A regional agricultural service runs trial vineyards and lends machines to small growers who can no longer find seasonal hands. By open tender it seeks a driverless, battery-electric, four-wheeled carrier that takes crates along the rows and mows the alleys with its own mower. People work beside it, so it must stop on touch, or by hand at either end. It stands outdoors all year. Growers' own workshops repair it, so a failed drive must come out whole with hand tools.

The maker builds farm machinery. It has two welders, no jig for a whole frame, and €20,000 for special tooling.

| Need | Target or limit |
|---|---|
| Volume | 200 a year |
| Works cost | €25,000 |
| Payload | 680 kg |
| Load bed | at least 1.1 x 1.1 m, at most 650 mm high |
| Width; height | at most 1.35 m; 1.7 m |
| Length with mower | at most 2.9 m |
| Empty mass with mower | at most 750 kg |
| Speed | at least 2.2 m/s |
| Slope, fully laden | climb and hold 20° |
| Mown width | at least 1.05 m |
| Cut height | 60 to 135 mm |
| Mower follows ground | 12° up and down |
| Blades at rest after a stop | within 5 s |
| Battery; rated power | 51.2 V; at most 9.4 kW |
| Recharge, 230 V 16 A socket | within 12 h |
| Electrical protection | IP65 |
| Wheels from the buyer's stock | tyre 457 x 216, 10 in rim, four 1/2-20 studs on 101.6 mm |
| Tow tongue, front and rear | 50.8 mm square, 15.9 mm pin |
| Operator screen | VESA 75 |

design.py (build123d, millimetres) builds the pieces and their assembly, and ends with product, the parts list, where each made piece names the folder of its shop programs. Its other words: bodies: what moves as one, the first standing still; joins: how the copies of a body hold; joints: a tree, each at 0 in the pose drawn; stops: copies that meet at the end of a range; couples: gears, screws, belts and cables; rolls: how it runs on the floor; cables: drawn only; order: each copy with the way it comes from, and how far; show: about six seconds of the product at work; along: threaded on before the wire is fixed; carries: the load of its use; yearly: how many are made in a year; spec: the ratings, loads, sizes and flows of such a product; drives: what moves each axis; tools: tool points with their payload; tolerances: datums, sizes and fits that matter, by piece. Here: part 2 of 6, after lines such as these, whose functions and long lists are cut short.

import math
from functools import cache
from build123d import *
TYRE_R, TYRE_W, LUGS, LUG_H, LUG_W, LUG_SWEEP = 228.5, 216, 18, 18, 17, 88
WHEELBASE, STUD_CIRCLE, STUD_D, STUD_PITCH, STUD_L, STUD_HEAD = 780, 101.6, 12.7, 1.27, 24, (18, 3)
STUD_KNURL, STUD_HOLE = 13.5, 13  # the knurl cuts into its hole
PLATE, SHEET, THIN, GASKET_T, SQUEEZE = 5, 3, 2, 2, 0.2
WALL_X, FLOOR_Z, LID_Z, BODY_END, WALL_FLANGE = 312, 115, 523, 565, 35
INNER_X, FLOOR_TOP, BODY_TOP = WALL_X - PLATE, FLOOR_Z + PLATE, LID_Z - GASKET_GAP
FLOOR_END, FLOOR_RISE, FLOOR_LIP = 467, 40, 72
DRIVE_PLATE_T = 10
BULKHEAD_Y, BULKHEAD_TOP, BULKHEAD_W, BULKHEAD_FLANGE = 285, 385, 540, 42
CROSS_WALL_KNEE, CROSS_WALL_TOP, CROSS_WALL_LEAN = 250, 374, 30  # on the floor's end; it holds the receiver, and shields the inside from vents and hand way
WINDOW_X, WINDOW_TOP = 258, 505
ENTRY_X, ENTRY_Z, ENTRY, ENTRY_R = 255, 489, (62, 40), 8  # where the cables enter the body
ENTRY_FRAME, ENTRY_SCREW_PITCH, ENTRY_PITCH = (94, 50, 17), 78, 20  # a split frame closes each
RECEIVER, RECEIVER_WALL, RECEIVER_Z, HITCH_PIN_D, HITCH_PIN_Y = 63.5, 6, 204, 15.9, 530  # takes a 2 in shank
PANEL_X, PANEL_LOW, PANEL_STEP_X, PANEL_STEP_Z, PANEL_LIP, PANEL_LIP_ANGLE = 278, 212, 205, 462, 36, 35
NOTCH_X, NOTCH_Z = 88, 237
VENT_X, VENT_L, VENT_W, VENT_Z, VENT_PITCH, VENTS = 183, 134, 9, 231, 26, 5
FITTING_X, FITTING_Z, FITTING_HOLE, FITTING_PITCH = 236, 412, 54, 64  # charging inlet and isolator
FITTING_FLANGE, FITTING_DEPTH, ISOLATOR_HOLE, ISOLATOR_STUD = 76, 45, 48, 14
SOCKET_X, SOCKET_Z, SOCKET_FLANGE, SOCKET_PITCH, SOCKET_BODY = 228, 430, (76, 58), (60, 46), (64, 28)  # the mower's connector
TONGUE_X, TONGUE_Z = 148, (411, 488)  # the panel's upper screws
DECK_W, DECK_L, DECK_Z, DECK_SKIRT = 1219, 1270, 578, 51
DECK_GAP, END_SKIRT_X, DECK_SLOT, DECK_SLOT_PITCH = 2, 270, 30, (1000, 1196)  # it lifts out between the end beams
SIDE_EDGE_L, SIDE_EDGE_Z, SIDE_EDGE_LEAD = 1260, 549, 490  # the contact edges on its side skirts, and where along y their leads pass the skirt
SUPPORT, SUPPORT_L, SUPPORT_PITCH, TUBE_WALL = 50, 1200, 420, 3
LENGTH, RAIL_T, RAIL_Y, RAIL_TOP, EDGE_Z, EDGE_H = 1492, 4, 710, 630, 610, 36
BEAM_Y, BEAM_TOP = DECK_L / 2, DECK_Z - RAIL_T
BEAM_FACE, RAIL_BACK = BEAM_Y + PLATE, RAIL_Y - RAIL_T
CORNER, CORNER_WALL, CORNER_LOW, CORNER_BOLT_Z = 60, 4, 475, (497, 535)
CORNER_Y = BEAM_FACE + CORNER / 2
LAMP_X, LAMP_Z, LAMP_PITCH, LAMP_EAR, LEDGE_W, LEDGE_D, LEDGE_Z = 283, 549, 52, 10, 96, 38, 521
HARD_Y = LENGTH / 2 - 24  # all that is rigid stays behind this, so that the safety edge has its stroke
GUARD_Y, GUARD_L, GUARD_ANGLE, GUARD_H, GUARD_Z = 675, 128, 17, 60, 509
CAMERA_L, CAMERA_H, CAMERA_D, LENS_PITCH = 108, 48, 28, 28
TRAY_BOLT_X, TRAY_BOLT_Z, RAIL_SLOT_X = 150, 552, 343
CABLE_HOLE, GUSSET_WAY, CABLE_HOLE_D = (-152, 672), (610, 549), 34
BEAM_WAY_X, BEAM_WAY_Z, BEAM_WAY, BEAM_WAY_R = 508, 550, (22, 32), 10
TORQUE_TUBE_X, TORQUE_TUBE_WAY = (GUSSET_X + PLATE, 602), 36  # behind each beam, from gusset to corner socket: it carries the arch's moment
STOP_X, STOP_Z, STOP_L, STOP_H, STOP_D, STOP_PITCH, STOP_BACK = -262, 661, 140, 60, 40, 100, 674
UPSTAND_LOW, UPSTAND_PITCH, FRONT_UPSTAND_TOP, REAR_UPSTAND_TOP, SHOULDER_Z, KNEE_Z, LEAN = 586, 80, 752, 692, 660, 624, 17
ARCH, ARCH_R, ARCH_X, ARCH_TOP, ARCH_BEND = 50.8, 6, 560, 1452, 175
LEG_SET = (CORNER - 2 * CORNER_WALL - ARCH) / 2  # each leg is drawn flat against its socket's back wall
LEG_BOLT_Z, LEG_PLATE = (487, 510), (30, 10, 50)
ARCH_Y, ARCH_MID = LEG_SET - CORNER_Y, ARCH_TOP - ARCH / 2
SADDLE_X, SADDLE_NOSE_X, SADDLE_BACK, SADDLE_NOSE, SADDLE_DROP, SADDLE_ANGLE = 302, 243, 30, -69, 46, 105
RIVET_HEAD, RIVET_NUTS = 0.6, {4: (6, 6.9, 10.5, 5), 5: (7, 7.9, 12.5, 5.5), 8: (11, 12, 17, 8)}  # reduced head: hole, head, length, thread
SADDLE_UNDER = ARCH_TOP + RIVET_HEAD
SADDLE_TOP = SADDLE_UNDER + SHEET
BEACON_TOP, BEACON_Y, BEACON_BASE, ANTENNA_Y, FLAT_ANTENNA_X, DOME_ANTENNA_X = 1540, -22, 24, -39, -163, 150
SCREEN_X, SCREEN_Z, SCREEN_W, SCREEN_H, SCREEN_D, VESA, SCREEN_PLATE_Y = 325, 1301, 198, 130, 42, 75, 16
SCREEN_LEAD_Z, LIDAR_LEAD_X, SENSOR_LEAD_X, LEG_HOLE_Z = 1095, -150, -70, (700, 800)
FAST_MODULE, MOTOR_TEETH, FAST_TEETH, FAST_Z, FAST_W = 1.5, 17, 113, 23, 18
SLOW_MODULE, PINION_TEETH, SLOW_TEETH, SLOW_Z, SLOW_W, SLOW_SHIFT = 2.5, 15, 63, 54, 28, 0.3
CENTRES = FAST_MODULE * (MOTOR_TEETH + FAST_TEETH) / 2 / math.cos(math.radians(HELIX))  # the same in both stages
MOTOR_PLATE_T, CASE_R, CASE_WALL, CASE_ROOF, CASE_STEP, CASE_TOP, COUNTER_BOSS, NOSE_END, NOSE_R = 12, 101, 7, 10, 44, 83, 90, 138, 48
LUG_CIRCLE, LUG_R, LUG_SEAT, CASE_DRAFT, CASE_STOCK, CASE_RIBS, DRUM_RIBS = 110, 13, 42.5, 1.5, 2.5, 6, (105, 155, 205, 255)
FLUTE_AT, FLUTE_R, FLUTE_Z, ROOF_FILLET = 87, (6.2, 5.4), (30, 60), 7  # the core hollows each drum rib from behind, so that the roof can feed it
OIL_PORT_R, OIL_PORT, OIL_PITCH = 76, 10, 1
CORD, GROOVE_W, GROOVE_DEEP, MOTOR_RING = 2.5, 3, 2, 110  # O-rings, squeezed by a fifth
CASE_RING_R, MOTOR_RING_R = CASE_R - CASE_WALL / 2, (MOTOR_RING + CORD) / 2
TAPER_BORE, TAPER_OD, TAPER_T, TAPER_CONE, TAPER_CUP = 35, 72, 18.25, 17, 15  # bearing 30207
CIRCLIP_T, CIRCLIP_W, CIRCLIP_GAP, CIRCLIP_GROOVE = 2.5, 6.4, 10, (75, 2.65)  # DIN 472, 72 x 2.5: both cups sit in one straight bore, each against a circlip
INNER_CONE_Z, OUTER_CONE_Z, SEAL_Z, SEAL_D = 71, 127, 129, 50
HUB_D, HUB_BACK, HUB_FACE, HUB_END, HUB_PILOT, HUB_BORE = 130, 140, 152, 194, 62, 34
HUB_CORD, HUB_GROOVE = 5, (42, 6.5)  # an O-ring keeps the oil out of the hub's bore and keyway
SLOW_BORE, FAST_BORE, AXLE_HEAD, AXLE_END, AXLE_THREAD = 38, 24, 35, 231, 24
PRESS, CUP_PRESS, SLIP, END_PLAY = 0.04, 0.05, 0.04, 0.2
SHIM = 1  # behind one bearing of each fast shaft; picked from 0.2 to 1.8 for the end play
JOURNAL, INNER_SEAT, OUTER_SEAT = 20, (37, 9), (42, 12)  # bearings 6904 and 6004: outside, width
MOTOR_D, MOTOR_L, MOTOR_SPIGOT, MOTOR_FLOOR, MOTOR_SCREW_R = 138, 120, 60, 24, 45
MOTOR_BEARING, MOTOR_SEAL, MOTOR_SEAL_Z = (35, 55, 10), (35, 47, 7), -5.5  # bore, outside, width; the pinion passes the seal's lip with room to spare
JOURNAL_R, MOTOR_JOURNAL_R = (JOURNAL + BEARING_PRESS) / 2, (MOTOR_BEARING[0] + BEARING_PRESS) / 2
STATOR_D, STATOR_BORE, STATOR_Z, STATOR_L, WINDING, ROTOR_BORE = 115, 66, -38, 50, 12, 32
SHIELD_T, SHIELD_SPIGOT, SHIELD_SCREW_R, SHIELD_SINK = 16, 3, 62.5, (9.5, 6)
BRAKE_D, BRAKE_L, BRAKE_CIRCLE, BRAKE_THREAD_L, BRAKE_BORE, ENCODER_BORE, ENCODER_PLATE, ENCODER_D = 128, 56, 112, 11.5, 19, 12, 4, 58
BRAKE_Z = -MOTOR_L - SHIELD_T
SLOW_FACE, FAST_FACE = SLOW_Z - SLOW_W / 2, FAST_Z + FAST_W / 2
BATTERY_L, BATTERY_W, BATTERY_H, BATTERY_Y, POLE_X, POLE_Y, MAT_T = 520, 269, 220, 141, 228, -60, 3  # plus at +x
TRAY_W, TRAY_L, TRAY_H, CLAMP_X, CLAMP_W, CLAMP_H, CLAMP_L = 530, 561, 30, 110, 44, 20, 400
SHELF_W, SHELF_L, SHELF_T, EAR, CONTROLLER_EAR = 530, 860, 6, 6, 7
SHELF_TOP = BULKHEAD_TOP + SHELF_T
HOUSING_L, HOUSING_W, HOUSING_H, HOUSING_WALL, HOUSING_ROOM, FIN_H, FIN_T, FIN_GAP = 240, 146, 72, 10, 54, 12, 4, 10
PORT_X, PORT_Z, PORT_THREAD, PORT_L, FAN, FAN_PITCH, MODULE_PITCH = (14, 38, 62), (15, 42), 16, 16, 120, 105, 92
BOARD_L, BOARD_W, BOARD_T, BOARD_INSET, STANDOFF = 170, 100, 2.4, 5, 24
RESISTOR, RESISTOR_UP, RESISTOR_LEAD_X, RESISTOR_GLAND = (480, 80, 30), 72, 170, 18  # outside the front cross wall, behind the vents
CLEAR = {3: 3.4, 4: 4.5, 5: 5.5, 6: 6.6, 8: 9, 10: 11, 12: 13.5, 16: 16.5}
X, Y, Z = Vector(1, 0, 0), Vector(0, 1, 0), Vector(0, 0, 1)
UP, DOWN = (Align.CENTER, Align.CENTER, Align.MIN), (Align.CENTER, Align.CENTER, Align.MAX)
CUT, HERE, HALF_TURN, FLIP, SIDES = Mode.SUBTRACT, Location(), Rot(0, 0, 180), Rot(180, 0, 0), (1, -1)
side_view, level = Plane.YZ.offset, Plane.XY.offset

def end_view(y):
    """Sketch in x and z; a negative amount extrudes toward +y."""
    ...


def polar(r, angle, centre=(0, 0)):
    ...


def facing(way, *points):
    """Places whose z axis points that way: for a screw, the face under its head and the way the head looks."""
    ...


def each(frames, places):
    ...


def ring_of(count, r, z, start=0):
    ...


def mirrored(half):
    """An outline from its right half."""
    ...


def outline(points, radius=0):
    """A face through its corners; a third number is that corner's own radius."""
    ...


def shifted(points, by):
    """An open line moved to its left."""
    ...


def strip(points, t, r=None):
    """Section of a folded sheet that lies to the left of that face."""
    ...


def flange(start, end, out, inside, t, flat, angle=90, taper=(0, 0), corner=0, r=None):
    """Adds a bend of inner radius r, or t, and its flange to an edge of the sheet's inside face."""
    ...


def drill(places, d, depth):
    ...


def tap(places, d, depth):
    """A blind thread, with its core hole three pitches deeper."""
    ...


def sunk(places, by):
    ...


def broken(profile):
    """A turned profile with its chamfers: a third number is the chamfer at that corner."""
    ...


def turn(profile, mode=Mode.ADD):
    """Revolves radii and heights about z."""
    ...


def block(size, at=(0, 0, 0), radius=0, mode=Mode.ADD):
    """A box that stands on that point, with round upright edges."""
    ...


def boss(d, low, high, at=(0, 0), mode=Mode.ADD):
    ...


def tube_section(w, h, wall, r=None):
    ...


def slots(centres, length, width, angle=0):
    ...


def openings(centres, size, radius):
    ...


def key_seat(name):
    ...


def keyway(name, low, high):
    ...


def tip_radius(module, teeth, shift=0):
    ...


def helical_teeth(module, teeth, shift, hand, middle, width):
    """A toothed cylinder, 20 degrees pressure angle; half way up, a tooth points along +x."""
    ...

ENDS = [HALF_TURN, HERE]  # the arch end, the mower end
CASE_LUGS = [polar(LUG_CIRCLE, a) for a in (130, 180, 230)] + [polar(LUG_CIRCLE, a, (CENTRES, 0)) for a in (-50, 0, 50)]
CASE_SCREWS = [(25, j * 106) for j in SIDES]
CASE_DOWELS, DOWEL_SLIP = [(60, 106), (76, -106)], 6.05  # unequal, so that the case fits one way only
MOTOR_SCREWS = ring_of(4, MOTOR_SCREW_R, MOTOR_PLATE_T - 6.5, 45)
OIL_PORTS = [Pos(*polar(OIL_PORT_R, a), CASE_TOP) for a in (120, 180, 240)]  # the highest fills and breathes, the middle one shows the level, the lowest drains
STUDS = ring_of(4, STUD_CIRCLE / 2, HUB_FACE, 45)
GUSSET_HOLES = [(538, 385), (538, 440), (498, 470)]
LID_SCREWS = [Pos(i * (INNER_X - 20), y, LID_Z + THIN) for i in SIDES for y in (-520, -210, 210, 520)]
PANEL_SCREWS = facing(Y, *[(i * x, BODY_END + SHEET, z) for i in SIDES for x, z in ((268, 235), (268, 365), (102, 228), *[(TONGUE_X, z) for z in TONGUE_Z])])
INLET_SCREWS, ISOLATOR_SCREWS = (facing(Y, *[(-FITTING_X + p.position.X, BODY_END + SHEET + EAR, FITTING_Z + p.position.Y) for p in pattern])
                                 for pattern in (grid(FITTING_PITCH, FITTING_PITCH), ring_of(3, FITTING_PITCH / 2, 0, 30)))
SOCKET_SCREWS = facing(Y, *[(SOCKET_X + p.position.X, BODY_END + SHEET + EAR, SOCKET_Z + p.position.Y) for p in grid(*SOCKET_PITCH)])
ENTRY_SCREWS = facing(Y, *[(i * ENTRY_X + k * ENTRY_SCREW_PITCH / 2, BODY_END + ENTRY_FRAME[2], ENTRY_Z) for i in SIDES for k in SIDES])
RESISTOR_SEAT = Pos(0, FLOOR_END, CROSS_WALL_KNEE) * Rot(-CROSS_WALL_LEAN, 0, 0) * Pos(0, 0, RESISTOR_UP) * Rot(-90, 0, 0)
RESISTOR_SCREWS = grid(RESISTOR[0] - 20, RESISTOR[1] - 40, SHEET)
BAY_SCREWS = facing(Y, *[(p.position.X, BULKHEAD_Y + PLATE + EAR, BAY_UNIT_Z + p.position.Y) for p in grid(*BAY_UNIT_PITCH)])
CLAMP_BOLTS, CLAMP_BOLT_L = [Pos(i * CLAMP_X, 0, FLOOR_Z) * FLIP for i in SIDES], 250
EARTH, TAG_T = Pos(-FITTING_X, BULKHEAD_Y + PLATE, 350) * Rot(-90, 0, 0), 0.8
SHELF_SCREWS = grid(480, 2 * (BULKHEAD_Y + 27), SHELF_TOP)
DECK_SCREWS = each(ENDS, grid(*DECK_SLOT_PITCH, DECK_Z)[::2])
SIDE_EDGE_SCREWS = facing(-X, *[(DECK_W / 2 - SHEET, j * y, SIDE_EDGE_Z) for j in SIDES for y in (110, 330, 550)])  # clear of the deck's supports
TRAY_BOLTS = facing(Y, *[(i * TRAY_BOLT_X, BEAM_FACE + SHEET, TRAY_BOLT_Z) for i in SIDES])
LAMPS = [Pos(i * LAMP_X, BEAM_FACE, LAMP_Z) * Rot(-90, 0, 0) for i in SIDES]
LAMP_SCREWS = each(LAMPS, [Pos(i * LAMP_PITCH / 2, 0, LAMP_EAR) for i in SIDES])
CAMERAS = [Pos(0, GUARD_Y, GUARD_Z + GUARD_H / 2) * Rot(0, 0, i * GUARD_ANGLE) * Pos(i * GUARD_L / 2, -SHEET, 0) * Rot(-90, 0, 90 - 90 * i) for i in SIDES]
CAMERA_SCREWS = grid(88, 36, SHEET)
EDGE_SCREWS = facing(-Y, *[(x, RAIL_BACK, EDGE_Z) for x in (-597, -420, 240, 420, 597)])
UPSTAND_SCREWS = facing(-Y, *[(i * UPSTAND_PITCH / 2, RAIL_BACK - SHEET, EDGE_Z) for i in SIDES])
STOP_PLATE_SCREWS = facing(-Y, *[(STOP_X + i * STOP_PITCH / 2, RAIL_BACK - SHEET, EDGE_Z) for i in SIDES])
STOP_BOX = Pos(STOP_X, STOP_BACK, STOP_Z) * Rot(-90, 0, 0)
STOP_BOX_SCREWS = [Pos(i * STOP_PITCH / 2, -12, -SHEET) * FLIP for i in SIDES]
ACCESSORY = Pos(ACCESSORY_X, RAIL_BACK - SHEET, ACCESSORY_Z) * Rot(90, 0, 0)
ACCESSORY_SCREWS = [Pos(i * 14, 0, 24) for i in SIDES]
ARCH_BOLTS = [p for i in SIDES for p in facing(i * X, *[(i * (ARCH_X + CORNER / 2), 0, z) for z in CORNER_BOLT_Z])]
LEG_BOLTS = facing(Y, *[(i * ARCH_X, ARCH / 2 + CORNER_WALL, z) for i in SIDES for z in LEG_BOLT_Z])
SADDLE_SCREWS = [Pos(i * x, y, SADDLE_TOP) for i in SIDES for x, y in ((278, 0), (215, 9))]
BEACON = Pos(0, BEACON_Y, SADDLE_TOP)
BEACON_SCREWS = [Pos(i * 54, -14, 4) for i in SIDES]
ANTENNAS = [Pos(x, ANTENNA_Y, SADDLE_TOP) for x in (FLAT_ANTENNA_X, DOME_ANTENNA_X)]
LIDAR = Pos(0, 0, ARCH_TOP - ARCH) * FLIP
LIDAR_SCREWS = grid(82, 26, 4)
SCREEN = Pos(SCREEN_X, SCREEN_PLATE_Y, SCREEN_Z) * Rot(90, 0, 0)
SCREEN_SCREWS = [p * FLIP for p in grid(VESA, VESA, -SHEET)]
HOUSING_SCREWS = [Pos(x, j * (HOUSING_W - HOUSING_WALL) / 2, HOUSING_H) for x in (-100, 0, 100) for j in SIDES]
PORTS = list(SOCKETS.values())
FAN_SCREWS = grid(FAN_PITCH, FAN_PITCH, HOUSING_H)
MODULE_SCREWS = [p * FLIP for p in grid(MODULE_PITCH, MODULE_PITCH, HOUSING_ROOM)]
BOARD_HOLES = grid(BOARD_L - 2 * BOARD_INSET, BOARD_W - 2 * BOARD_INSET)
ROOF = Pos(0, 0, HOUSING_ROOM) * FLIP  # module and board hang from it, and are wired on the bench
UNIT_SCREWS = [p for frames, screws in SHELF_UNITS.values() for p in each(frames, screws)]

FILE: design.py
def make_bulkhead():
    x, top = INNER_X - DRIVE_PLATE_T, BULKHEAD_TOP - 2 * PLATE
    with BuildPart() as bulkhead:
        extrude(end_view(BULKHEAD_Y) * outline(mirrored([(x, FLOOR_TOP), (x, 335), (BULKHEAD_W / 2, top)])), amount=-PLATE)
        flange((-BULKHEAD_W / 2, BULKHEAD_Y + PLATE, top), (BULKHEAD_W / 2, BULKHEAD_Y + PLATE, top), Z, Y, PLATE, BULKHEAD_FLANGE - 2 * PLATE, corner=6)
        drill(sunk(BAY_SCREWS, EAR) + [EARTH], 5, PLATE)
        drill(sunk([p for p in SHELF_SCREWS if p.position.Y > 0], SHELF_T), 5, PLATE)
        drill(facing(Y, *[(i * 185, BULKHEAD_Y + PLATE, TYRE_R) for i in SIDES]), 110, PLATE)
    return bulkhead.part


def cross_wall():
    x, top = INNER_X - DRIVE_PLATE_T, FLOOR_END + (CROSS_WALL_TOP - CROSS_WALL_KNEE) * math.tan(math.radians(CROSS_WALL_LEAN))
    with BuildPart() as wall:
        extrude(side_view(0) * strip([(FLOOR_END, FLOOR_TOP), (FLOOR_END, CROSS_WALL_KNEE), (top, CROSS_WALL_TOP)], SHEET), amount=x, both=True)
        extrude(end_view(FLOOR_END) * openings([(0, RECEIVER_Z)], (RECEIVER + 0.3, RECEIVER + 0.3), RECEIVER_WALL + 2), amount=SHEET, mode=CUT)
        extrude(end_view(FLOOR_END) * openings([(i * x, FLOOR_TOP) for i in SIDES], (12, 80), 3), amount=SHEET, mode=CUT)  # round a drive bolt's tip
    return wall.part


def make_front_cross_wall():
    with BuildPart() as wall:
        add(cross_wall())
        drill(each([RESISTOR_SEAT], sunk(RESISTOR_SCREWS, SHEET)), CLEAR[5], SHEET)
        drill([RESISTOR_SEAT * Pos(RESISTOR_LEAD_X, 0, 0)], RESISTOR_GLAND + 2, SHEET)
    return wall.part


def make_rear_cross_wall():
    return cross_wall()


def make_keel():
    """Leads the receiver's pull into the floor"""
    front, back, top = BULKHEAD_Y + PLATE, FLOOR_END - SHEET, RECEIVER_Z - RECEIVER / 2
    with BuildPart() as keel:
        extrude(side_view(0) * outline(broken([(front, FLOOR_TOP, 6), (back, FLOOR_TOP, 6), (back, top, 6), (front, top, 6)])), amount=PLATE / 2, both=True)
    return keel.part


def make_end_frame():
    step, low, mouth = INNER_X - WALL_FLANGE + PLATE - 1, PANEL_LOW + 2, RECEIVER_Z + RECEIVER / 2
    with BuildPart() as frame:
        shape = [(NOTCH_X, mouth), (NOTCH_X, low), (INNER_X, low), (INNER_X, BODY_TOP - 11), (INNER_X - 6, BODY_TOP - PLATE), (step, BODY_TOP - PLATE), (step, BODY_TOP)]
        extrude(end_view(BODY_END) * outline(mirrored(shape)), amount=PLATE)
        bay, under, over = FITTING_X + 38, FITTING_Z - 38, SOCKET_Z + 29  # room for the fittings and their nuts
        window = [(100, 272), (120, 224), (WINDOW_X, 224), (WINDOW_X, under), (bay, under), (bay, over), (192, over), (192, WINDOW_TOP)]
        window += [(TONGUE_X + i * 12, z) for i, z in ((1, WINDOW_TOP), (1, TONGUE_Z[0] - 12), (-1, TONGUE_Z[0] - 12), (-1, WINDOW_TOP))]
        extrude(end_view(BODY_END) * outline(mirrored(window), 6), amount=PLATE, mode=CUT)
        extrude(end_view(BODY_END) * openings([(i * ENTRY_X, ENTRY_Z) for i in SIDES], ENTRY, ENTRY_R), amount=PLATE, mode=CUT)
        drill(sunk(PANEL_SCREWS, SHEET) + sunk(ENTRY_SCREWS, ENTRY_FRAME[2]), 5, PLATE)
    return frame.part


def make_receiver():
    with BuildPart() as receiver:
        extrude(end_view(0) * tube_section(RECEIVER, RECEIVER, RECEIVER_WALL), amount=-(BODY_END - BULKHEAD_Y - PLATE))
        drill(facing(X, (RECEIVER / 2, HITCH_PIN_Y - BULKHEAD_Y - PLATE, 0)), CLEAR[16], RECEIVER)
    return receiver.part


def end_panel(fitting_hole, fitting_screws):
    """The slotted panel that both ends share."""
    face = BODY_END + SHEET
    with BuildPart() as panel:
        shape = [(NOTCH_X, NOTCH_Z, 4), (NOTCH_X, PANEL_LOW), (PANEL_X, PANEL_LOW), (PANEL_X, PANEL_STEP_Z, 8), (PANEL_STEP_X, PANEL_STEP_Z, 8), (PANEL_STEP_X, BODY_TOP, 10)]
        extrude(end_view(face) * outline(mirrored(shape)), amount=SHEET)
        for i in SIDES:
            flange((i * NOTCH_X, BODY_END, PANEL_LOW), (i * PANEL_X, BODY_END, PANEL_LOW), -Z, -Y, SHEET, PANEL_LIP, PANEL_LIP_ANGLE, corner=5)
            extrude(end_view(face) * slots([(i * VENT_X, VENT_Z + k * VENT_PITCH) for k in range(VENTS)], VENT_L, VENT_W), amount=SHEET, mode=CUT)
            extrude(end_view(face) * slots([(i * (VENT_X + VENT_L / 4), VENT_Z + VENTS * VENT_PITCH)], VENT_L / 2, VENT_W), amount=SHEET, mode=CUT)
        drill(PANEL_SCREWS + facing(Y, *[(i * 100, face, VENT_Z + (VENTS - 1) * VENT_PITCH) for i in SIDES]), CLEAR[5], SHEET)
        drill(facing(Y, (-FITTING_X, face, FITTING_Z)), fitting_hole, SHEET)
        drill(sunk(fitting_screws, EAR), CLEAR[4], SHEET)
    return panel.part


def make_front_panel():
    return end_panel(FITTING_HOLE, INLET_SCREWS)


def make_rear_panel():
    with BuildPart() as panel:
        add(end_panel(ISOLATOR_HOLE, ISOLATOR_SCREWS))
        drill(sunk(SOCKET_SCREWS, EAR), CLEAR[4], SHEET)
        extrude(end_view(BODY_END + SHEET) * openings([(SOCKET_X, SOCKET_Z)], [size + 1 for size in SOCKET_BODY], 8), amount=SHEET, mode=CUT)
    return panel.part


def make_body_lid():
    with BuildPart() as lid:
        block((2 * INNER_X, 2 * BODY_END, THIN), (0, 0, LID_Z), 6)
        drill(LID_SCREWS, CLEAR[5] + 0.5, THIN)
    return lid.part


def make_lid_seal():
    with BuildPart() as seal:
        block((2 * (INNER_X - PLATE), 2 * BODY_END, GASKET_T), (0, 0, BODY_TOP))
        block((2 * (WALL_X - WALL_FLANGE), 2 * (BODY_END - PLATE), GASKET_T), (0, 0, BODY_TOP), mode=CUT)
        drill(LID_SCREWS, CLEAR[5] + 0.5, THIN + GASKET_T)
    return seal.part


def make_battery_tray():
    x, y, z, gap = TRAY_W / 2 - 2 * THIN, TRAY_L / 2 - 2 * THIN, FLOOR_TOP + THIN, 2
    with BuildPart() as tray:
        extrude(level(FLOOR_TOP) * outline(mirrored([(x - gap, -y), (x, gap - y), (x, y - gap), (x - gap, y)])), amount=THIN)
        for i in SIDES:
            flange((i * x, gap - y, z), (i * x, y - gap, z), i * X, Z, THIN, TRAY_H - 2 * THIN)
            flange((gap - x, i * y, z), (x - gap, i * y, z), i * Y, Z, THIN, TRAY_H - 2 * THIN)
        drill(sunk(CLAMP_BOLTS, PLATE), CLEAR[8], THIN)
    return tray.part


def make_battery_mat():
    with BuildPart() as mat:
        block((TRAY_W - 10, TRAY_L - 10, MAT_T), radius=8)
        drill([Pos(i * CLAMP_X, 0, MAT_T) for i in SIDES], 12, MAT_T)
    return mat.part


def make_battery_pad():
    with BuildPart() as pad:
        block((200, 20, MAT_T), radius=3)
    return pad.part


def make_battery_clamp():
    x = CLAMP_W / 2
    with BuildPart() as clamp:
        extrude(end_view(CLAMP_L / 2) * strip([(-x, CLAMP_H), (-x, 0), (x, 0), (x, CLAMP_H)], SHEET), amount=CLAMP_L)
        drill([Pos(0, 0, SHEET)], CLEAR[8], SHEET)
    return clamp.part


def make_shelf():
    """Carries the electrics and spreads the controllers' heat"""
    with BuildPart() as shelf:
        block((SHELF_W, SHELF_L, SHELF_T), (0, 0, BULKHEAD_TOP), 15)
        drill(SHELF_SCREWS, CLEAR[5] + 0.5, SHELF_T)
        drill([Pos(p.position.X, p.position.Y, SHELF_TOP) for p in UNIT_SCREWS], 5, SHELF_T)
        drill(each([Pos(0, 0, SHELF_TOP - HOUSING_H)], HOUSING_SCREWS), 5, SHELF_T)
    return shelf.part


FIN_GROOVES = [(k + 0.5) * (FIN_T + FIN_GAP) for k in range(-3, 3)]  # a wide rib is left at each side for the screws


def make_computer_housing():
    with BuildPart() as housing:
        block((HOUSING_L, HOUSING_W, HOUSING_H), radius=10)
        block((HOUSING_L - 2 * HOUSING_WALL, HOUSING_W - 2 * HOUSING_WALL, HOUSING_ROOM), radius=12, mode=CUT)
        for y in FIN_GROOVES:
            block((HOUSING_L, FIN_GAP, FIN_H), (0, y, HOUSING_H - FIN_H), mode=CUT)
        drill(HOUSING_SCREWS, CLEAR[5], HOUSING_H)
        tap(FAN_SCREWS, 4, 8)
        tap(MODULE_SCREWS, 4, 8)
        tap(each([ROOF], BOARD_HOLES), 3, 7)
        drill(PORTS, PORT_THREAD, HOUSING_WALL)
    return housing.part


def make_housing_gasket():
    with BuildPart() as gasket:
        block((HOUSING_L + 4, HOUSING_W + 4, GASKET_T), radius=12)
        block((HOUSING_L - 2 * HOUSING_WALL - 4, HOUSING_W - 2 * HOUSING_WALL - 4, GASKET_T), radius=10, mode=CUT)
        drill(HOUSING_SCREWS, CLEAR[5], HOUSING_H)
    return gasket.part


def make_control_board():
    with BuildPart() as board:
        block((BOARD_L, BOARD_W, BOARD_T))
        drill(each([Pos(0, 0, BOARD_T)], BOARD_HOLES), 3.2, BOARD_T)
    return board.part


# ---------------------------------------------------------------- deck and end members

def make_deck():
    x, y, z = DECK_W / 2 - 2 * SHEET, BEAM_Y - DECK_GAP, DECK_Z - SHEET
    fold, relief = y - 2 * SHEET, END_SKIRT_X + 4
    with BuildPart() as deck:
        extrude(level(z) * outline(mirrored([(relief, -fold), (relief, -y), (x, -y), (x, y), (relief, y), (relief, fold)])), amount=SHEET)
        for i in SIDES:
            flange((i * x, -y, z), (i * x, y, z), i * X, -Z, SHEET, DECK_SKIRT - 2 * SHEET, corner=6)
            flange((-END_SKIRT_X, i * fold, z), (END_SKIRT_X, i * fold, z), i * Y, -Z, SHEET, DECK_SKIRT - 2 * SHEET, corner=6)
        for end in ENDS:  # open below, so that it lifts off past the camera trays' nuts
            extrude(end * (end_view(y) * slots([(i * TRAY_BOLT_X, TRAY_BOLT_Z - DECK_SKIRT / 2) for i in SIDES], DECK_SKIRT + 22, 22, 90)), amount=SHEET, mode=CUT)
        extrude(level(z) * slots([(p.position.X, p.position.Y) for p in DECK_SCREWS], DECK_SLOT, CLEAR[8]), amount=SHEET, mode=CUT)
        drill(each(ENDS, SIDE_EDGE_SCREWS), CLEAR[5] + 0.5, SHEET)
        for i in SIDES:  # for the side edges' leads
            drill(facing(i * X, (i * DECK_W / 2, SIDE_EDGE_LEAD, SIDE_EDGE_Z)), 10, SHEET)
    return deck.part


def make_side_edge():
    """Bought; drawn for the +x side."""
    x, low, high = DECK_W / 2, SIDE_EDGE_Z - EDGE_H / 2, SIDE_EDGE_Z + EDGE_H / 2
    with BuildPart() as edge:
        extrude(end_view(0) * outline([(x, low), (x + EDGE_H, low, 15), (x + EDGE_H, high, 15), (x, high)]), amount=SIDE_EDGE_L / 2, both=True)
        drill(sunk(SIDE_EDGE_SCREWS, SHEET), 5, 15)
    return edge.part


def make_deck_support():
    with BuildPart() as support:
        extrude(side_view(0) * tube_section(SUPPORT, SUPPORT, TUBE_WALL), amount=SUPPORT_L / 2, both=True)
    return support.part


def make_end_beam():
    low = DECK_Z - DECK_SKIRT
    with BuildPart() as beam:
        shape = [(DECK_W / 2, BEAM_TOP), (DECK_W / 2, low, 5), (ARCH_X - CORNER / 2, low), (WALL_X + 12, 488), (WALL_X - 4, 488), (WALL_X - 4, LEDGE_Z - 4, 4)]
        extrude(end_view(BEAM_FACE) * outline(mirrored(shape)), amount=PLATE)
        drill(sunk(TRAY_BOLTS, SHEET), CLEAR[8], PLATE)
        drill(sunk(LAMP_SCREWS, LAMP_EAR), 5, PLATE)
        drill(LAMPS, 10, PLATE)
        extrude(end_view(BEAM_FACE) * openings([(i * BEAM_WAY_X, BEAM_WAY_Z) for i in SIDES], BEAM_WAY, BEAM_WAY_R), amount=PLATE, mode=CUT)
    return beam.part


TORQUE_TUBE = Pos(0, BEAM_Y - SUPPORT / 2, DECK_Z - SHEET - RIVET_HEAD - SUPPORT / 2)  # the deck is clamped on the head of its rivet nut


def torque_tube_holes(i):
    """For the arch's cables and for the deck's nut."""
    return [(facing(Y, (i * BEAM_WAY_X, SUPPORT / 2, BEAM_WAY_Z - TORQUE_TUBE.position.Z)), TORQUE_TUBE_WAY),
            ([Pos(i * DECK_SLOT_PITCH[0] / 2, DECK_SLOT_PITCH[1] / 2 - TORQUE_TUBE.position.Y, SUPPORT / 2)], RIVET_NUTS[8][0])]


def torque_tube(i):
    with BuildPart() as tube:
        extrude(side_view(i * TORQUE_TUBE_X[0]) * tube_section(SUPPORT, SUPPORT, TUBE_WALL), amount=i * (TORQUE_TUBE_X[1] - TORQUE_TUBE_X[0]))
        for places, d in torque_tube_holes(i):
            drill(places, d, TUBE_WALL)
    return tube.part


def make_right_torque_tube():
    return torque_tube(1)


def make_left_torque_tube():
    return torque_tube(-1)


def make_bumper_rail():
    x, y = DECK_W / 2, RAIL_Y - 2 * RAIL_T
    with BuildPart() as rail:
        block((DECK_W, y - BEAM_Y, RAIL_T), (0, (y + BEAM_Y) / 2, BEAM_TOP))
        flange((-x, y, DECK_Z), (x, y, DECK_Z), Y, Z, RAIL_T, RAIL_TOP - DECK_Z - RAIL_T, corner=4)
        for i in SIDES:  # the arch's legs pass here
            block((ARCH + 2, 2 * (CORNER_Y - BEAM_Y) + ARCH + 2, RAIL_T), (i * ARCH_X, BEAM_Y, BEAM_TOP), 3, CUT)
        drill([Pos(*CABLE_HOLE, DECK_Z)], CABLE_HOLE_D, RAIL_T)
        drill(EDGE_SCREWS + sunk(UPSTAND_SCREWS + STOP_PLATE_SCREWS, SHEET), CLEAR[5] + 0.5, RAIL_T)
        drill(facing(-Y, (CABLE_HOLE[0], RAIL_BACK, EDGE_Z)), 10, RAIL_T)
        extrude(end_view(RAIL_Y) * slots([(i * RAIL_SLOT_X, EDGE_Z - 3) for i in SIDES], 26, 6, 90), amount=RAIL_T, mode=CUT)
    return rail.part


def make_gusset():
    with BuildPart() as gusset:
        extrude(side_view(0) * outline([(BEAM_Y, BEAM_TOP), (BEAM_Y, 488), (570, 362, 10), (518, 362, 10), (472, 465, 10), (472, 524, 5), (BEAM_Y - SUPPORT - 10, BEAM_TOP, 10)]), amount=PLATE)
        drill(facing(-X, *[(0, *p) for p in GUSSET_HOLES]), CLEAR[10] + 1, PLATE)
        drill(facing(-X, (0, *GUSSET_WAY)), CABLE_HOLE_D, PLATE)  # for the arch's cables
    return gusset.part


def make_gusset_shim():
    with BuildPart() as shim:
        extrude(side_view(0) * outline([(556, 368), (556, 488), (480, 488), (480, 460), (521, 368)], 6), amount=THIN)
        drill(facing(-X, *[(0, *p) for p in GUSSET_HOLES]), CLEAR[10] + 1, THIN)
    return shim.part


SOCKET_SIDE_HOLES = facing(X, *[(CORNER / 2, -LEG_SET, z) for z in CORNER_BOLT_Z])
SOCKET_BACK_HOLES = facing(-Y, *[(0, -CORNER / 2, z) for z in LEG_BOLT_Z])


def make_corner_socket():
    with BuildPart() as socket:
        extrude(level(CORNER_LOW) * tube_section(CORNER, CORNER, CORNER_WALL), amount=BEAM_TOP - CORNER_LOW)
        drill(SOCKET_SIDE_HOLES, CLEAR[8], CORNER)
        drill(SOCKET_BACK_HOLES, CLEAR[10], CORNER_WALL)
        drill(facing(Y, (0, CORNER / 2, 556)), 16, CORNER_WALL)
    return socket.part


def make_lamp_ledge():
    with BuildPart() as ledge:
        extrude(outline(mirrored([(LEDGE_W / 2, 0), (LEDGE_W / 2, LEDGE_D, 10)])), amount=SHEET)
    return ledge.part


def make_camera_tray():
    x, y = TRAY_BOLT_X + 16, BEAM_FACE + 2 * SHEET
    with BuildPart() as tray:
        extrude(level(GUARD_Z) * outline(mirrored([(x, y), (x, y + 10, 4), (134, y + 16, 4), (134, HARD_Y - 2, 8), (60, HARD_Y - 6, 100)])), amount=-SHEET)
        flange((-x, y, GUARD_Z), (x, y, GUARD_Z), -Y, Z, SHEET, GUARD_H - SHEET, corner=8)
        drill(TRAY_BOLTS, CLEAR[8], SHEET)
    return tray.part


def make_camera_guard():
    x, y = polar(GUARD_L, GUARD_ANGLE, (0, GUARD_Y))
    with BuildPart() as guard:
        back = shifted([(x, y), (0, GUARD_Y), (-x, y)], SHEET)
        extrude(level(GUARD_Z) * strip(back[::-1], SHEET), amount=GUARD_H)
        fillet([e for e in guard.edges().group_by(Axis.Z)[-1] if abs(e.length - SHEET) < 0.01 and abs(e.center().X) > GUARD_L / 2], 10)
        drill(each(CAMERAS, CAMERA_SCREWS), CLEAR[4], SHEET)
        for camera in CAMERAS:
            extrude(camera * slots([(-LENS_PITCH / 2, 0)], LENS_PITCH + 17, 16), amount=SHEET, mode=CUT)
            extrude(camera * slots([(LENS_PITCH, 0)], 27, 16), amount=SHEET, mode=CUT)
    return guard.part


def make_front_upstand():
    x, top, back = 62, FRONT_UPSTAND_TOP - 2 * SHEET, RAIL_BACK - SHEET
    with BuildPart() as upstand:
        shape = [(-125, UPSTAND_LOW, 4), (160, UPSTAND_LOW, 4), (160, SHOULDER_Z, 5), (x, SHOULDER_Z, 8), (x, top), (-x, top), (-x, SHOULDER_Z, 8), (-125, SHOULDER_Z, 5)]
        extrude(end_view(RAIL_BACK) * outline(shape), amount=SHEET)
        flange((-x, RAIL_BACK, top), (x, RAIL_BACK, top), Z, Y, SHEET, HARD_Y - RAIL_BACK - SHEET, corner=5)
        drill(UPSTAND_SCREWS, CLEAR[5], SHEET)
        drill(sunk(each([ACCESSORY], ACCESSORY_SCREWS), 24), CLEAR[4], SHEET)
        drill(facing(-Y, *[(i * 38, back, z) for i in SIDES for z in (665, 726)], (-110, back, 645)), CLEAR[5], SHEET)
    return upstand.part


def make_rear_upstand():
    x, under = 57, REAR_UPSTAND_TOP - SHEET
    head = RAIL_BACK - (under - KNEE_Z) * math.tan(math.radians(LEAN))
    wing, leaning = head + 14, Pos(0, RAIL_BACK, KNEE_Z) * Rot(LEAN, 0, 0)
    with BuildPart() as upstand:
        extrude(side_view(0) * strip([(RAIL_BACK, UPSTAND_LOW), (RAIL_BACK, KNEE_Z), (head, under), (wing, under)], SHEET), amount=x, both=True)
        fillet(upstand.edges().group_by(Axis.Z)[0].filter_by(Axis.Y), 4)
        extrude(level(under) * outline(mirrored([(157, wing, 4), (157, wing + 14, 5), (x, HARD_Y, 30)])), amount=SHEET)
        drill(UPSTAND_SCREWS, CLEAR[5], SHEET)
        drill(each([leaning], facing(Y, *[(i * 10, 0, z) for i in SIDES for z in (18, 47)])), CLEAR[4], SHEET)
    return upstand.part


def make_stop_plate():
    """Cranked back over the rail."""
    step, top = STOP_Z - STOP_H / 2 - 4, STOP_Z + STOP_H / 2 + 2
    with BuildPart() as plate:
        extrude(side_view(STOP_X) * strip([(RAIL_BACK, UPSTAND_LOW), (RAIL_BACK, step), (STOP_BACK, step), (STOP_BACK, top)], SHEET), amount=STOP_L / 2, both=True)
        corners = plate.edges().filter_by(Axis.Y).group_by(Axis.Z)
        fillet(corners[0] + corners[-1], 5)
        drill(STOP_PLATE_SCREWS + each([STOP_BOX], STOP_BOX_SCREWS), CLEAR[5], SHEET)
    return plate.part


# ---------------------------------------------------------------- arch

ARCH_LEAD_HOLES = (facing(-X, (ARCH_X - ARCH / 2, 0, SCREEN_LEAD_Z)) + facing(-Z, (LIDAR_LEAD_X, 0, ARCH_TOP - ARCH)) + facing(-Y, (SENSOR_LEAD_X, -ARCH / 2, ARCH_MID)))
ARCH_LEAD_HOLE = 22
LEG_HOLES = [p for i in SIDES for p in facing(-i * X, *[(i * (ARCH_X - ARCH / 2), 0, z) for z in LEG_HOLE_Z])]
ARCH_NUTS, SADDLE_NUTS = sunk(ARCH_BOLTS, CORNER_WALL + RIVET_HEAD), sunk(SADDLE_SCREWS, SHEET + RIVET_HEAD)  # socket and saddle are clamped on their heads

def make_arch():
    with BuildPart() as arch:
        with BuildLine(Plane.XZ) as path:
            FilletPolyline((-ARCH_X, CORNER_LOW), (-ARCH_X, ARCH_MID), (ARCH_X, ARCH_MID), (ARCH_X, CORNER_LOW), radius=ARCH_BEND)
        sweep(Pos(-ARCH_X, 0, CORNER_LOW) * tube_section(ARCH, ARCH, TUBE_WALL, ARCH_R), path.line)
        drill(ARCH_NUTS, RIVET_NUTS[8][0], TUBE_WALL)
        drill(sunk(LEG_BOLTS, CORNER_WALL), CLEAR[10], TUBE_WALL)
        drill(LEG_HOLES, CLEAR[6], TUBE_WALL)
        drill(ARCH_LEAD_HOLES, ARCH_LEAD_HOLE, TUBE_WALL)
        drill(SADDLE_NUTS, RIVET_NUTS[5][0], TUBE_WALL)
        drill(sunk(each([LIDAR], LIDAR_SCREWS), 4), 3, TUBE_WALL)
    return arch.part


LEG_PLATE_HOLES = facing(Y, *[(0, LEG_PLATE[1] / 2, z) for z in LEG_BOLT_Z])


def make_leg_plate():
    with BuildPart() as plate:
        block(LEG_PLATE, (0, 0, CORNER_LOW))
        drill(LEG_PLATE_HOLES, 10, LEG_PLATE[1])
    return plate.part


def make_screen_plate():
    leg, top = ARCH_X - ARCH / 2, ARCH_TOP - ARCH
    with BuildPart() as plate:
        shape = [(214, top), (214, 1175, 18), (378, 1175, 15), (414, 1072, 18), (leg, 1072), (leg, top, ARCH_BEND - ARCH / 2)]
        extrude(end_view(SCREEN_PLATE_Y) * outline(shape), amount=-SHEET)
        drill(each([SCREEN], SCREEN_SCREWS), CLEAR[4], SHEET)
        ties = [(x + i * 7, z) for x, z in ((512, 1232), (512, 1170), (500, 1104), (400, 1210), (352, 1210), (306, 1210)) for i in SIDES]
        extrude(end_view(SCREEN_PLATE_Y) * slots(ties, 13, 4, 90), amount=-SHEET, mode=CUT)
    return plate.part


def make_saddle():
    corners = [(-SADDLE_X, -30), (-SADDLE_NOSE_X - 3, SADDLE_NOSE + 2), (-SADDLE_NOSE_X + 3, SADDLE_NOSE)]
    corners += [(-x, y) for x, y in reversed(corners)]
    with BuildPart() as saddle:
        extrude(level(SADDLE_UNDER) * outline([*corners, (SADDLE_X + 4, -24), (SADDLE_X + 4, SADDLE_BACK, 6), (-SADDLE_X - 4, SADDLE_BACK, 6), (-SADDLE_X - 4, -24)]), amount=SHEET)
        for k, taper in ((0, (24, 2)), (2, (2, 2)), (4, (2, 24))):
            a, b = Vector(*corners[k], SADDLE_UNDER), Vector(*corners[k + 1], SADDLE_UNDER)
            flange(a, b, (b - a).normalized().cross(Z), -Z, SHEET, SADDLE_DROP, SADDLE_ANGLE, taper)
        drill(SADDLE_SCREWS, CLEAR[5], SHEET)
        drill(ANTENNAS + [Pos(0, ANTENNA_Y, SADDLE_TOP)], CLEAR[12], SHEET)
        drill(sunk(each([BEACON], BEACON_SCREWS), 4), CLEAR[4], SHEET)
    return saddle.part


# ---------------------------------------------------------------- wheel drive

def stadium(r, far_r=None):
    """A circle round the axle and one round the countershaft, with their tangents."""
    far_r = far_r or r
    angle = math.degrees(math.acos((r - far_r) / CENTRES))
    near, far = [polar(r, j * angle) for j in SIDES], [polar(far_r, j * angle, (CENTRES, 0)) for j in SIDES]
    with BuildSketch() as shape:
        with BuildLine():
            ThreePointArc(near[0], (-r, 0), near[1])
            Line(near[1], far[1])
            ThreePointArc(far[1], (CENTRES + far_r, 0), far[0])
            Line(far[0], near[0])
        make_face()
    return shape.sketch


def case_outline():
    with BuildSketch() as shape:
        add(stadium(CASE_R))
        with Locations(*CASE_LUGS):
            Circle(LUG_R)
        with Locations(*[(CENTRES / 2, y) for _, y in CASE_SCREWS]):
            SlotCenterToCenter(52, 20)
        fillet([v for v in shape.vertices() if min(abs(math.dist((v.X, v.Y), (min(max(v.X, 0), CENTRES), 0)) - CASE_R), 1) < 0.01 and min(abs(v.X), abs(v.X - CENTRES)) > 0.01], 9)
    return shape.sketch


CAST_LOW, CAST_TOP, TALL_R, CORE_R = MOTOR_PLATE_T - CASE_STOCK, NOSE_END + CASE_STOCK, CASE_R - 4.5, (31, 27.5)


def case_outside():
    """The case as it leaves the sand, with stock on its joint and its nose."""
    with BuildPart() as casting:
        extrude(level(CAST_LOW) * case_outline(), amount=CASE_STEP - CAST_LOW, taper=CASE_DRAFT)
        extrude(level(CASE_STEP) * stadium(TALL_R, 36), amount=CASE_TOP - CASE_STEP, taper=CASE_DRAFT)
        fillet(casting.edges().group_by(Axis.Z)[-1], 9)
        turn([(0, CASE_TOP - 2), (NOSE_R + 5, CASE_TOP - 2), (NOSE_R + 5, CASE_TOP), (NOSE_R, CASE_TOP + 5), (NOSE_R - 2, CAST_TOP), (0, CAST_TOP)])
        with Locations((CENTRES, 0, COUNTER_BOSS)):
            Cone(28.5, 27.5, 20, align=DOWN)
        with Locations(*[(*polar(CASE_R - 4, angle), CAST_LOW) for angle in DRUM_RIBS]):
            Cone(8, 6, CASE_TOP - 11 - CAST_LOW, align=UP)
        for k in range(CASE_RIBS):
            rib = [Pos(NOSE_R - 6 + reach / 2, 0, z) * Face.make_rect(reach, thick) for reach, thick, z in ((42, 9, CASE_TOP - 1), (5, 6, NOSE_END - 16))]
            loft([Rot(0, 0, 30 + 360 * k / CASE_RIBS) * s for s in rib])
    return casting.part


def case_room():
    """What the core leaves free, with stock in the bores."""
    with BuildPart() as room:
        extrude(level(CAST_LOW) * stadium(CASE_R - CASE_WALL), amount=CASE_STEP - CASE_WALL - CAST_LOW, taper=CASE_DRAFT)
        fillet(room.edges().group_by(Axis.Z)[-1], 3)
        extrude(level(CAST_LOW) * stadium(TALL_R - CASE_WALL + 0.5, 29), amount=CASE_TOP - CASE_ROOF - CAST_LOW, taper=CASE_DRAFT)
        fillet(room.edges().group_by(Axis.Z)[-1], ROOF_FILLET)
        for angle in DRUM_RIBS:
            with Locations((*polar(FLUTE_AT, angle), FLUTE_Z[1])):
                Cone(*FLUTE_R, FLUTE_Z[1] - FLUTE_Z[0], align=DOWN)
                Sphere(FLUTE_R[1], arc_size1=0, align=UP)
        with Locations((0, 0, CAST_LOW)):
            Cone(*CORE_R, CAST_TOP - CAST_LOW, align=UP)
    return room.part


CUP_SEATS, CUP_BORE, DOWEL_DEPTH = (INNER_CONE_Z + TAPER_T, OUTER_CONE_Z - TAPER_T), TAPER_OD - CUP_PRESS, (8, 13)
CIRCLIP_GROOVES = (CUP_SEATS[0] + CIRCLIP_T - CIRCLIP_GROOVE[1], CUP_SEATS[1] - CIRCLIP_T)  # their lower flanks
COUNTER_SEAT = INNER_CONE_Z + OUTER_SEAT[1] + END_PLAY + SHIM


def make_gear_case():
    with BuildPart() as case:
        add(case_outside())
        add(case_room(), mode=CUT)
        split(bisect_by=level(MOTOR_PLATE_T), keep=Keep.TOP)
        split(bisect_by=level(NOSE_END), keep=Keep.BOTTOM)
        turn([(0, MOTOR_PLATE_T), (CUP_BORE / 2, MOTOR_PLATE_T), (CUP_BORE / 2, NOSE_END - 1), (CUP_BORE / 2 + 1, NOSE_END), (0, NOSE_END)], CUT)
        for z in CIRCLIP_GROOVES:
            boss(CIRCLIP_GROOVE[0], z, z + CIRCLIP_GROOVE[1], mode=CUT)
        boss(OUTER_SEAT[0], MOTOR_PLATE_T, COUNTER_SEAT, (CENTRES, 0), CUT)
        boss(OUTER_SEAT[0] - 6, MOTOR_PLATE_T, COUNTER_SEAT + 0.8, (CENTRES, 0), CUT)
        for points, d, face in ((CASE_LUGS, CLEAR[10], 18), (CASE_SCREWS, CLEAR[6], 12)):
            drill([Pos(*p, CASE_STEP) for p in points], d, CASE_STEP)
            drill([Pos(*p, CASE_STEP) for p in points], face, CASE_STEP - LUG_SEAT)
        drill([Pos(*p, MOTOR_PLATE_T) * FLIP for p in CASE_DOWELS], DOWEL_SLIP, DOWEL_DEPTH[1])
        drill(OIL_PORTS, OIL_PORT, CASE_ROOF + 1)
    return case.part


def make_motor_plate():
    top = MOTOR_PLATE_T
    with BuildPart() as plate:
        extrude(case_outline(), amount=top)
        turn([(0, 0), (MOTOR_SPIGOT / 2, 0), (MOTOR_SPIGOT / 2, top), (0, top)], CUT)
        drill([Pos(CENTRES, 0, top)], INNER_SEAT[0], INNER_SEAT[1])
        drill([Pos(CENTRES, 0, top)], INNER_SEAT[0] - 6, INNER_SEAT[1] + 0.5)
        drill([Pos(*p, top) for p in CASE_LUGS], CLEAR[10], top)
        drill([Pos(*p, top) for p in CASE_SCREWS], 6, top)
        drill([Pos(*p, top) for p in CASE_DOWELS], 6, DOWEL_DEPTH[0])
        drill(MOTOR_SCREWS, CLEAR[6], top)
        drill([p * FLIP for p in MOTOR_SCREWS], 11, top)
        extrude(level(top) * (stadium(CASE_RING_R + GROOVE_W / 2) - stadium(CASE_RING_R - GROOVE_W / 2)), amount=-GROOVE_DEEP, mode=CUT)
        turn([(MOTOR_RING_R + i * GROOVE_W / 2, z) for i, z in ((-1, 0), (1, 0), (1, GROOVE_DEEP), (-1, GROOVE_DEEP))], CUT)
    return plate.part


# Turned profiles: radius, height, chamfer
AXLE = [(0, AXLE_HEAD), (24, AXLE_HEAD, 1), (24, SLOW_FACE), ((SLOW_BORE + PRESS) / 2, SLOW_FACE), ((SLOW_BORE + PRESS) / 2, INNER_CONE_Z - 0.5, 0.5), (TAPER_BORE / 2, INNER_CONE_Z - 0.5),
        (TAPER_BORE / 2, OUTER_CONE_Z - 1.5), ((HUB_BORE - SLIP) / 2, OUTER_CONE_Z - 1), ((HUB_BORE - SLIP) / 2, HUB_END - 6, 1), (10, HUB_END - 6), (10, HUB_END - 1),
        (AXLE_THREAD / 2, HUB_END - 1), (AXLE_THREAD / 2, AXLE_END, 2), (0, AXLE_END)]
HUB = [(HUB_BORE / 2, OUTER_CONE_Z + HUB_GROOVE[1], 0.5), (HUB_GROOVE[0] / 2, OUTER_CONE_Z + HUB_GROOVE[1]), (HUB_GROOVE[0] / 2, OUTER_CONE_Z, 0.5),
       (SEAL_D / 2, OUTER_CONE_Z, 1), (SEAL_D / 2, HUB_BACK), (HUB_D / 2, HUB_BACK, 1), (HUB_D / 2, HUB_FACE, 1), (HUB_PILOT / 2 - 0.05, HUB_FACE),
       (HUB_PILOT / 2 - 0.05, HUB_END, 2), (HUB_BORE / 2, HUB_END, 0.5)]
CONE_SPACER = [(17.75, INNER_CONE_Z + TAPER_CONE, 0.3), (22, INNER_CONE_Z + TAPER_CONE, 0.3), (22, OUTER_CONE_Z - TAPER_CONE, 0.3), (17.75, OUTER_CONE_Z - TAPER_CONE, 0.3)]
PINION_W, MOTOR_PINION_W = SLOW_W + 4, FAST_W + 2
PINION_TIP, MOTOR_PINION_TIP = tip_radius(SLOW_MODULE, PINION_TEETH, SLOW_SHIFT), tip_radius(FAST_MODULE, MOTOR_TEETH)
COUNTERSHAFT = [(0, MOTOR_PLATE_T - INNER_SEAT[1]), (JOURNAL_R, MOTOR_PLATE_T - INNER_SEAT[1], 0.5), (JOURNAL_R, MOTOR_PLATE_T), ((FAST_BORE + PRESS) / 2, MOTOR_PLATE_T, 0.5),
                ((FAST_BORE + PRESS) / 2, FAST_FACE), (15, FAST_FACE), (15, SLOW_Z - PINION_W / 2), (PINION_TIP, SLOW_Z - PINION_W / 2), (PINION_TIP, SLOW_Z + PINION_W / 2),
                (12.5, SLOW_Z + PINION_W / 2), (12.5, INNER_CONE_Z), (JOURNAL_R, INNER_CONE_Z), (JOURNAL_R, INNER_CONE_Z + OUTER_SEAT[1], 0.5), (0, INNER_CONE_Z + OUTER_SEAT[1])]
TAIL_SEAT, SHAFT_END, SEAL_SEAT = -MOTOR_L + SHIELD_SPIGOT, BRAKE_Z - BRAKE_L - 16, MOTOR_SEAL_Z - MOTOR_SEAL[2]
TAIL_FLOOR, NECK_Z, LEAD_IN_R = TAIL_SEAT - OUTER_SEAT[1] - END_PLAY, -1, 15.8  # a long cone opens the seal's lip
MOTOR_SHAFT = [(0, SHAFT_END), (ENCODER_BORE / 2, SHAFT_END, 0.5), (ENCODER_BORE / 2, BRAKE_Z - 30), ((BRAKE_BORE - SLIP) / 2, BRAKE_Z - 30, 0.5), ((BRAKE_BORE - SLIP) / 2, TAIL_SEAT - OUTER_SEAT[1] - 2),
               (JOURNAL_R, TAIL_SEAT - OUTER_SEAT[1]), (JOURNAL_R, TAIL_SEAT + SHIM), (12.5, TAIL_SEAT + SHIM), (12.5, STATOR_Z - STATOR_L - 2), ((ROTOR_BORE - SLIP) / 2, STATOR_Z - STATOR_L - 2, 1),
               ((ROTOR_BORE - SLIP) / 2, STATOR_Z), (20, STATOR_Z), (20, -MOTOR_FLOOR), (MOTOR_JOURNAL_R, -MOTOR_FLOOR), (MOTOR_JOURNAL_R, MOTOR_SEAL_Z), (LEAD_IN_R, NECK_Z), (11, NECK_Z),
               (11, FAST_Z - MOTOR_PINION_W / 2), (MOTOR_PINION_TIP, FAST_Z - MOTOR_PINION_W / 2), (MOTOR_PINION_TIP, FAST_Z + MOTOR_PINION_W / 2), (0, FAST_Z + MOTOR_PINION_W / 2)]
MOTOR_HOUSING = [((STATOR_D + 0.05) / 2, -MOTOR_L, 0.8), (MOTOR_D / 2, -MOTOR_L, 0.5), (MOTOR_D / 2, 0, 0.5), ((MOTOR_SPIGOT - SLIP) / 2, 0), ((MOTOR_SPIGOT - SLIP) / 2, 5, 0.5),
                 (MOTOR_SEAL[1] / 2, 5, 0.8), (MOTOR_SEAL[1] / 2, SEAL_SEAT), (22, SEAL_SEAT), (22, MOTOR_BEARING[2] - MOTOR_FLOOR), (MOTOR_BEARING[1] / 2, MOTOR_BEARING[2] - MOTOR_FLOOR),
                 (MOTOR_BEARING[1] / 2, -MOTOR_FLOOR, 0.5), (55, -MOTOR_FLOOR), (55, STATOR_Z), ((STATOR_D + 0.05) / 2, STATOR_Z)]
END_SHIELD = [(18, BRAKE_Z, 0.5), (MOTOR_D / 2, BRAKE_Z, 0.3), (MOTOR_D / 2, -MOTOR_L), (STATOR_D / 2, -MOTOR_L), (STATOR_D / 2, TAIL_SEAT, 0.5), (OUTER_SEAT[0] / 2, TAIL_SEAT, 0.5),
              (OUTER_SEAT[0] / 2, TAIL_FLOOR), (18, TAIL_FLOOR)]
SLOW_TIP, FAST_TIP = tip_radius(SLOW_MODULE, SLOW_TEETH, -SLOW_SHIFT), tip_radius(FAST_MODULE, FAST_TEETH)
OUTPUT_GEAR = [(SLOW_BORE / 2, SLOW_FACE, 0.8), (SLOW_TIP, SLOW_FACE), (SLOW_TIP, SLOW_FACE + SLOW_W), (25, SLOW_FACE + SLOW_W), (25, INNER_CONE_Z), (SLOW_BORE / 2, INNER_CONE_Z, 0.5)]
FIRST_GEAR = [(FAST_BORE / 2, FAST_FACE - FAST_W, 0.5), (FAST_TIP, FAST_FACE - FAST_W), (FAST_TIP, FAST_FACE), (FAST_BORE / 2, FAST_FACE, 0.8)]
GEAR_HOLES, GEAR_HOLE_R, GEAR_HOLE_D = 8, 52, 25  # lighten both wheels


def cut_teeth(module, teeth, shift, hand, middle, width):
    """Replaces the blank's rim by its teeth."""
    boss(3 * tip_radius(module, teeth, shift), middle - width / 2, middle + width / 2, mode=CUT)
    add(helical_teeth(module, teeth, shift, hand, middle, width))


def make_axle():
    with BuildPart() as axle:
        turn(AXLE)
        key_seat("gear")
        key_seat("hub")
    return axle.part


def make_hub():
    with BuildPart() as hub:
        turn(HUB)
        keyway("hub", OUTER_CONE_Z, HUB_END)
        drill(STUDS, STUD_HOLE, HUB_FACE - HUB_BACK)
        drill([p * FLIP for p in sunk(STUDS, HUB_FACE - HUB_BACK)], STUD_HEAD[0] + 2, STUD_HEAD[1])
    return hub.part


def make_cone_spacer():
    with BuildPart() as spacer:
        turn(CONE_SPACER)
    return spacer.part


def gear_bore(profile):
    (r, low, first), (_, high, last) = profile[0], profile[-1]
    turn([(0, low), (r + first, low), (r, low + first), (r, high - last), (r + last, high), (0, high)], CUT)
    drill(ring_of(GEAR_HOLES, GEAR_HOLE_R, high, 180 / GEAR_HOLES), GEAR_HOLE_D, high - low)


def make_output_gear():
    with BuildPart() as gear:
        add(helical_teeth(SLOW_MODULE, SLOW_TEETH, -SLOW_SHIFT, -1, SLOW_Z, SLOW_W))
        boss(2 * OUTPUT_GEAR[-2][0], SLOW_FACE + SLOW_W, INNER_CONE_Z)
        gear_bore(OUTPUT_GEAR)
        keyway("gear", SLOW_FACE, INNER_CONE_Z)
    return gear.part


def make_first_gear():
    with BuildPart() as gear:
        add(helical_teeth(FAST_MODULE, FAST_TEETH, 0, 1, FAST_Z, FAST_W))
        gear_bore(FIRST_GEAR)
        keyway("counter", FAST_FACE - FAST_W, FAST_FACE)
    return gear.part


def make_countershaft():
    with BuildPart() as shaft:
        turn(COUNTERSHAFT)
        cut_teeth(SLOW_MODULE, PINION_TEETH, SLOW_SHIFT, 1, SLOW_Z, PINION_W)
        key_seat("counter")
    return shaft.part


def make_motor_shaft():
    with BuildPart() as shaft:
        turn(MOTOR_SHAFT)
        cut_teeth(FAST_MODULE, MOTOR_TEETH, 0, -1, FAST_Z, MOTOR_PINION_W)
        key_seat("brake")
    return shaft.part
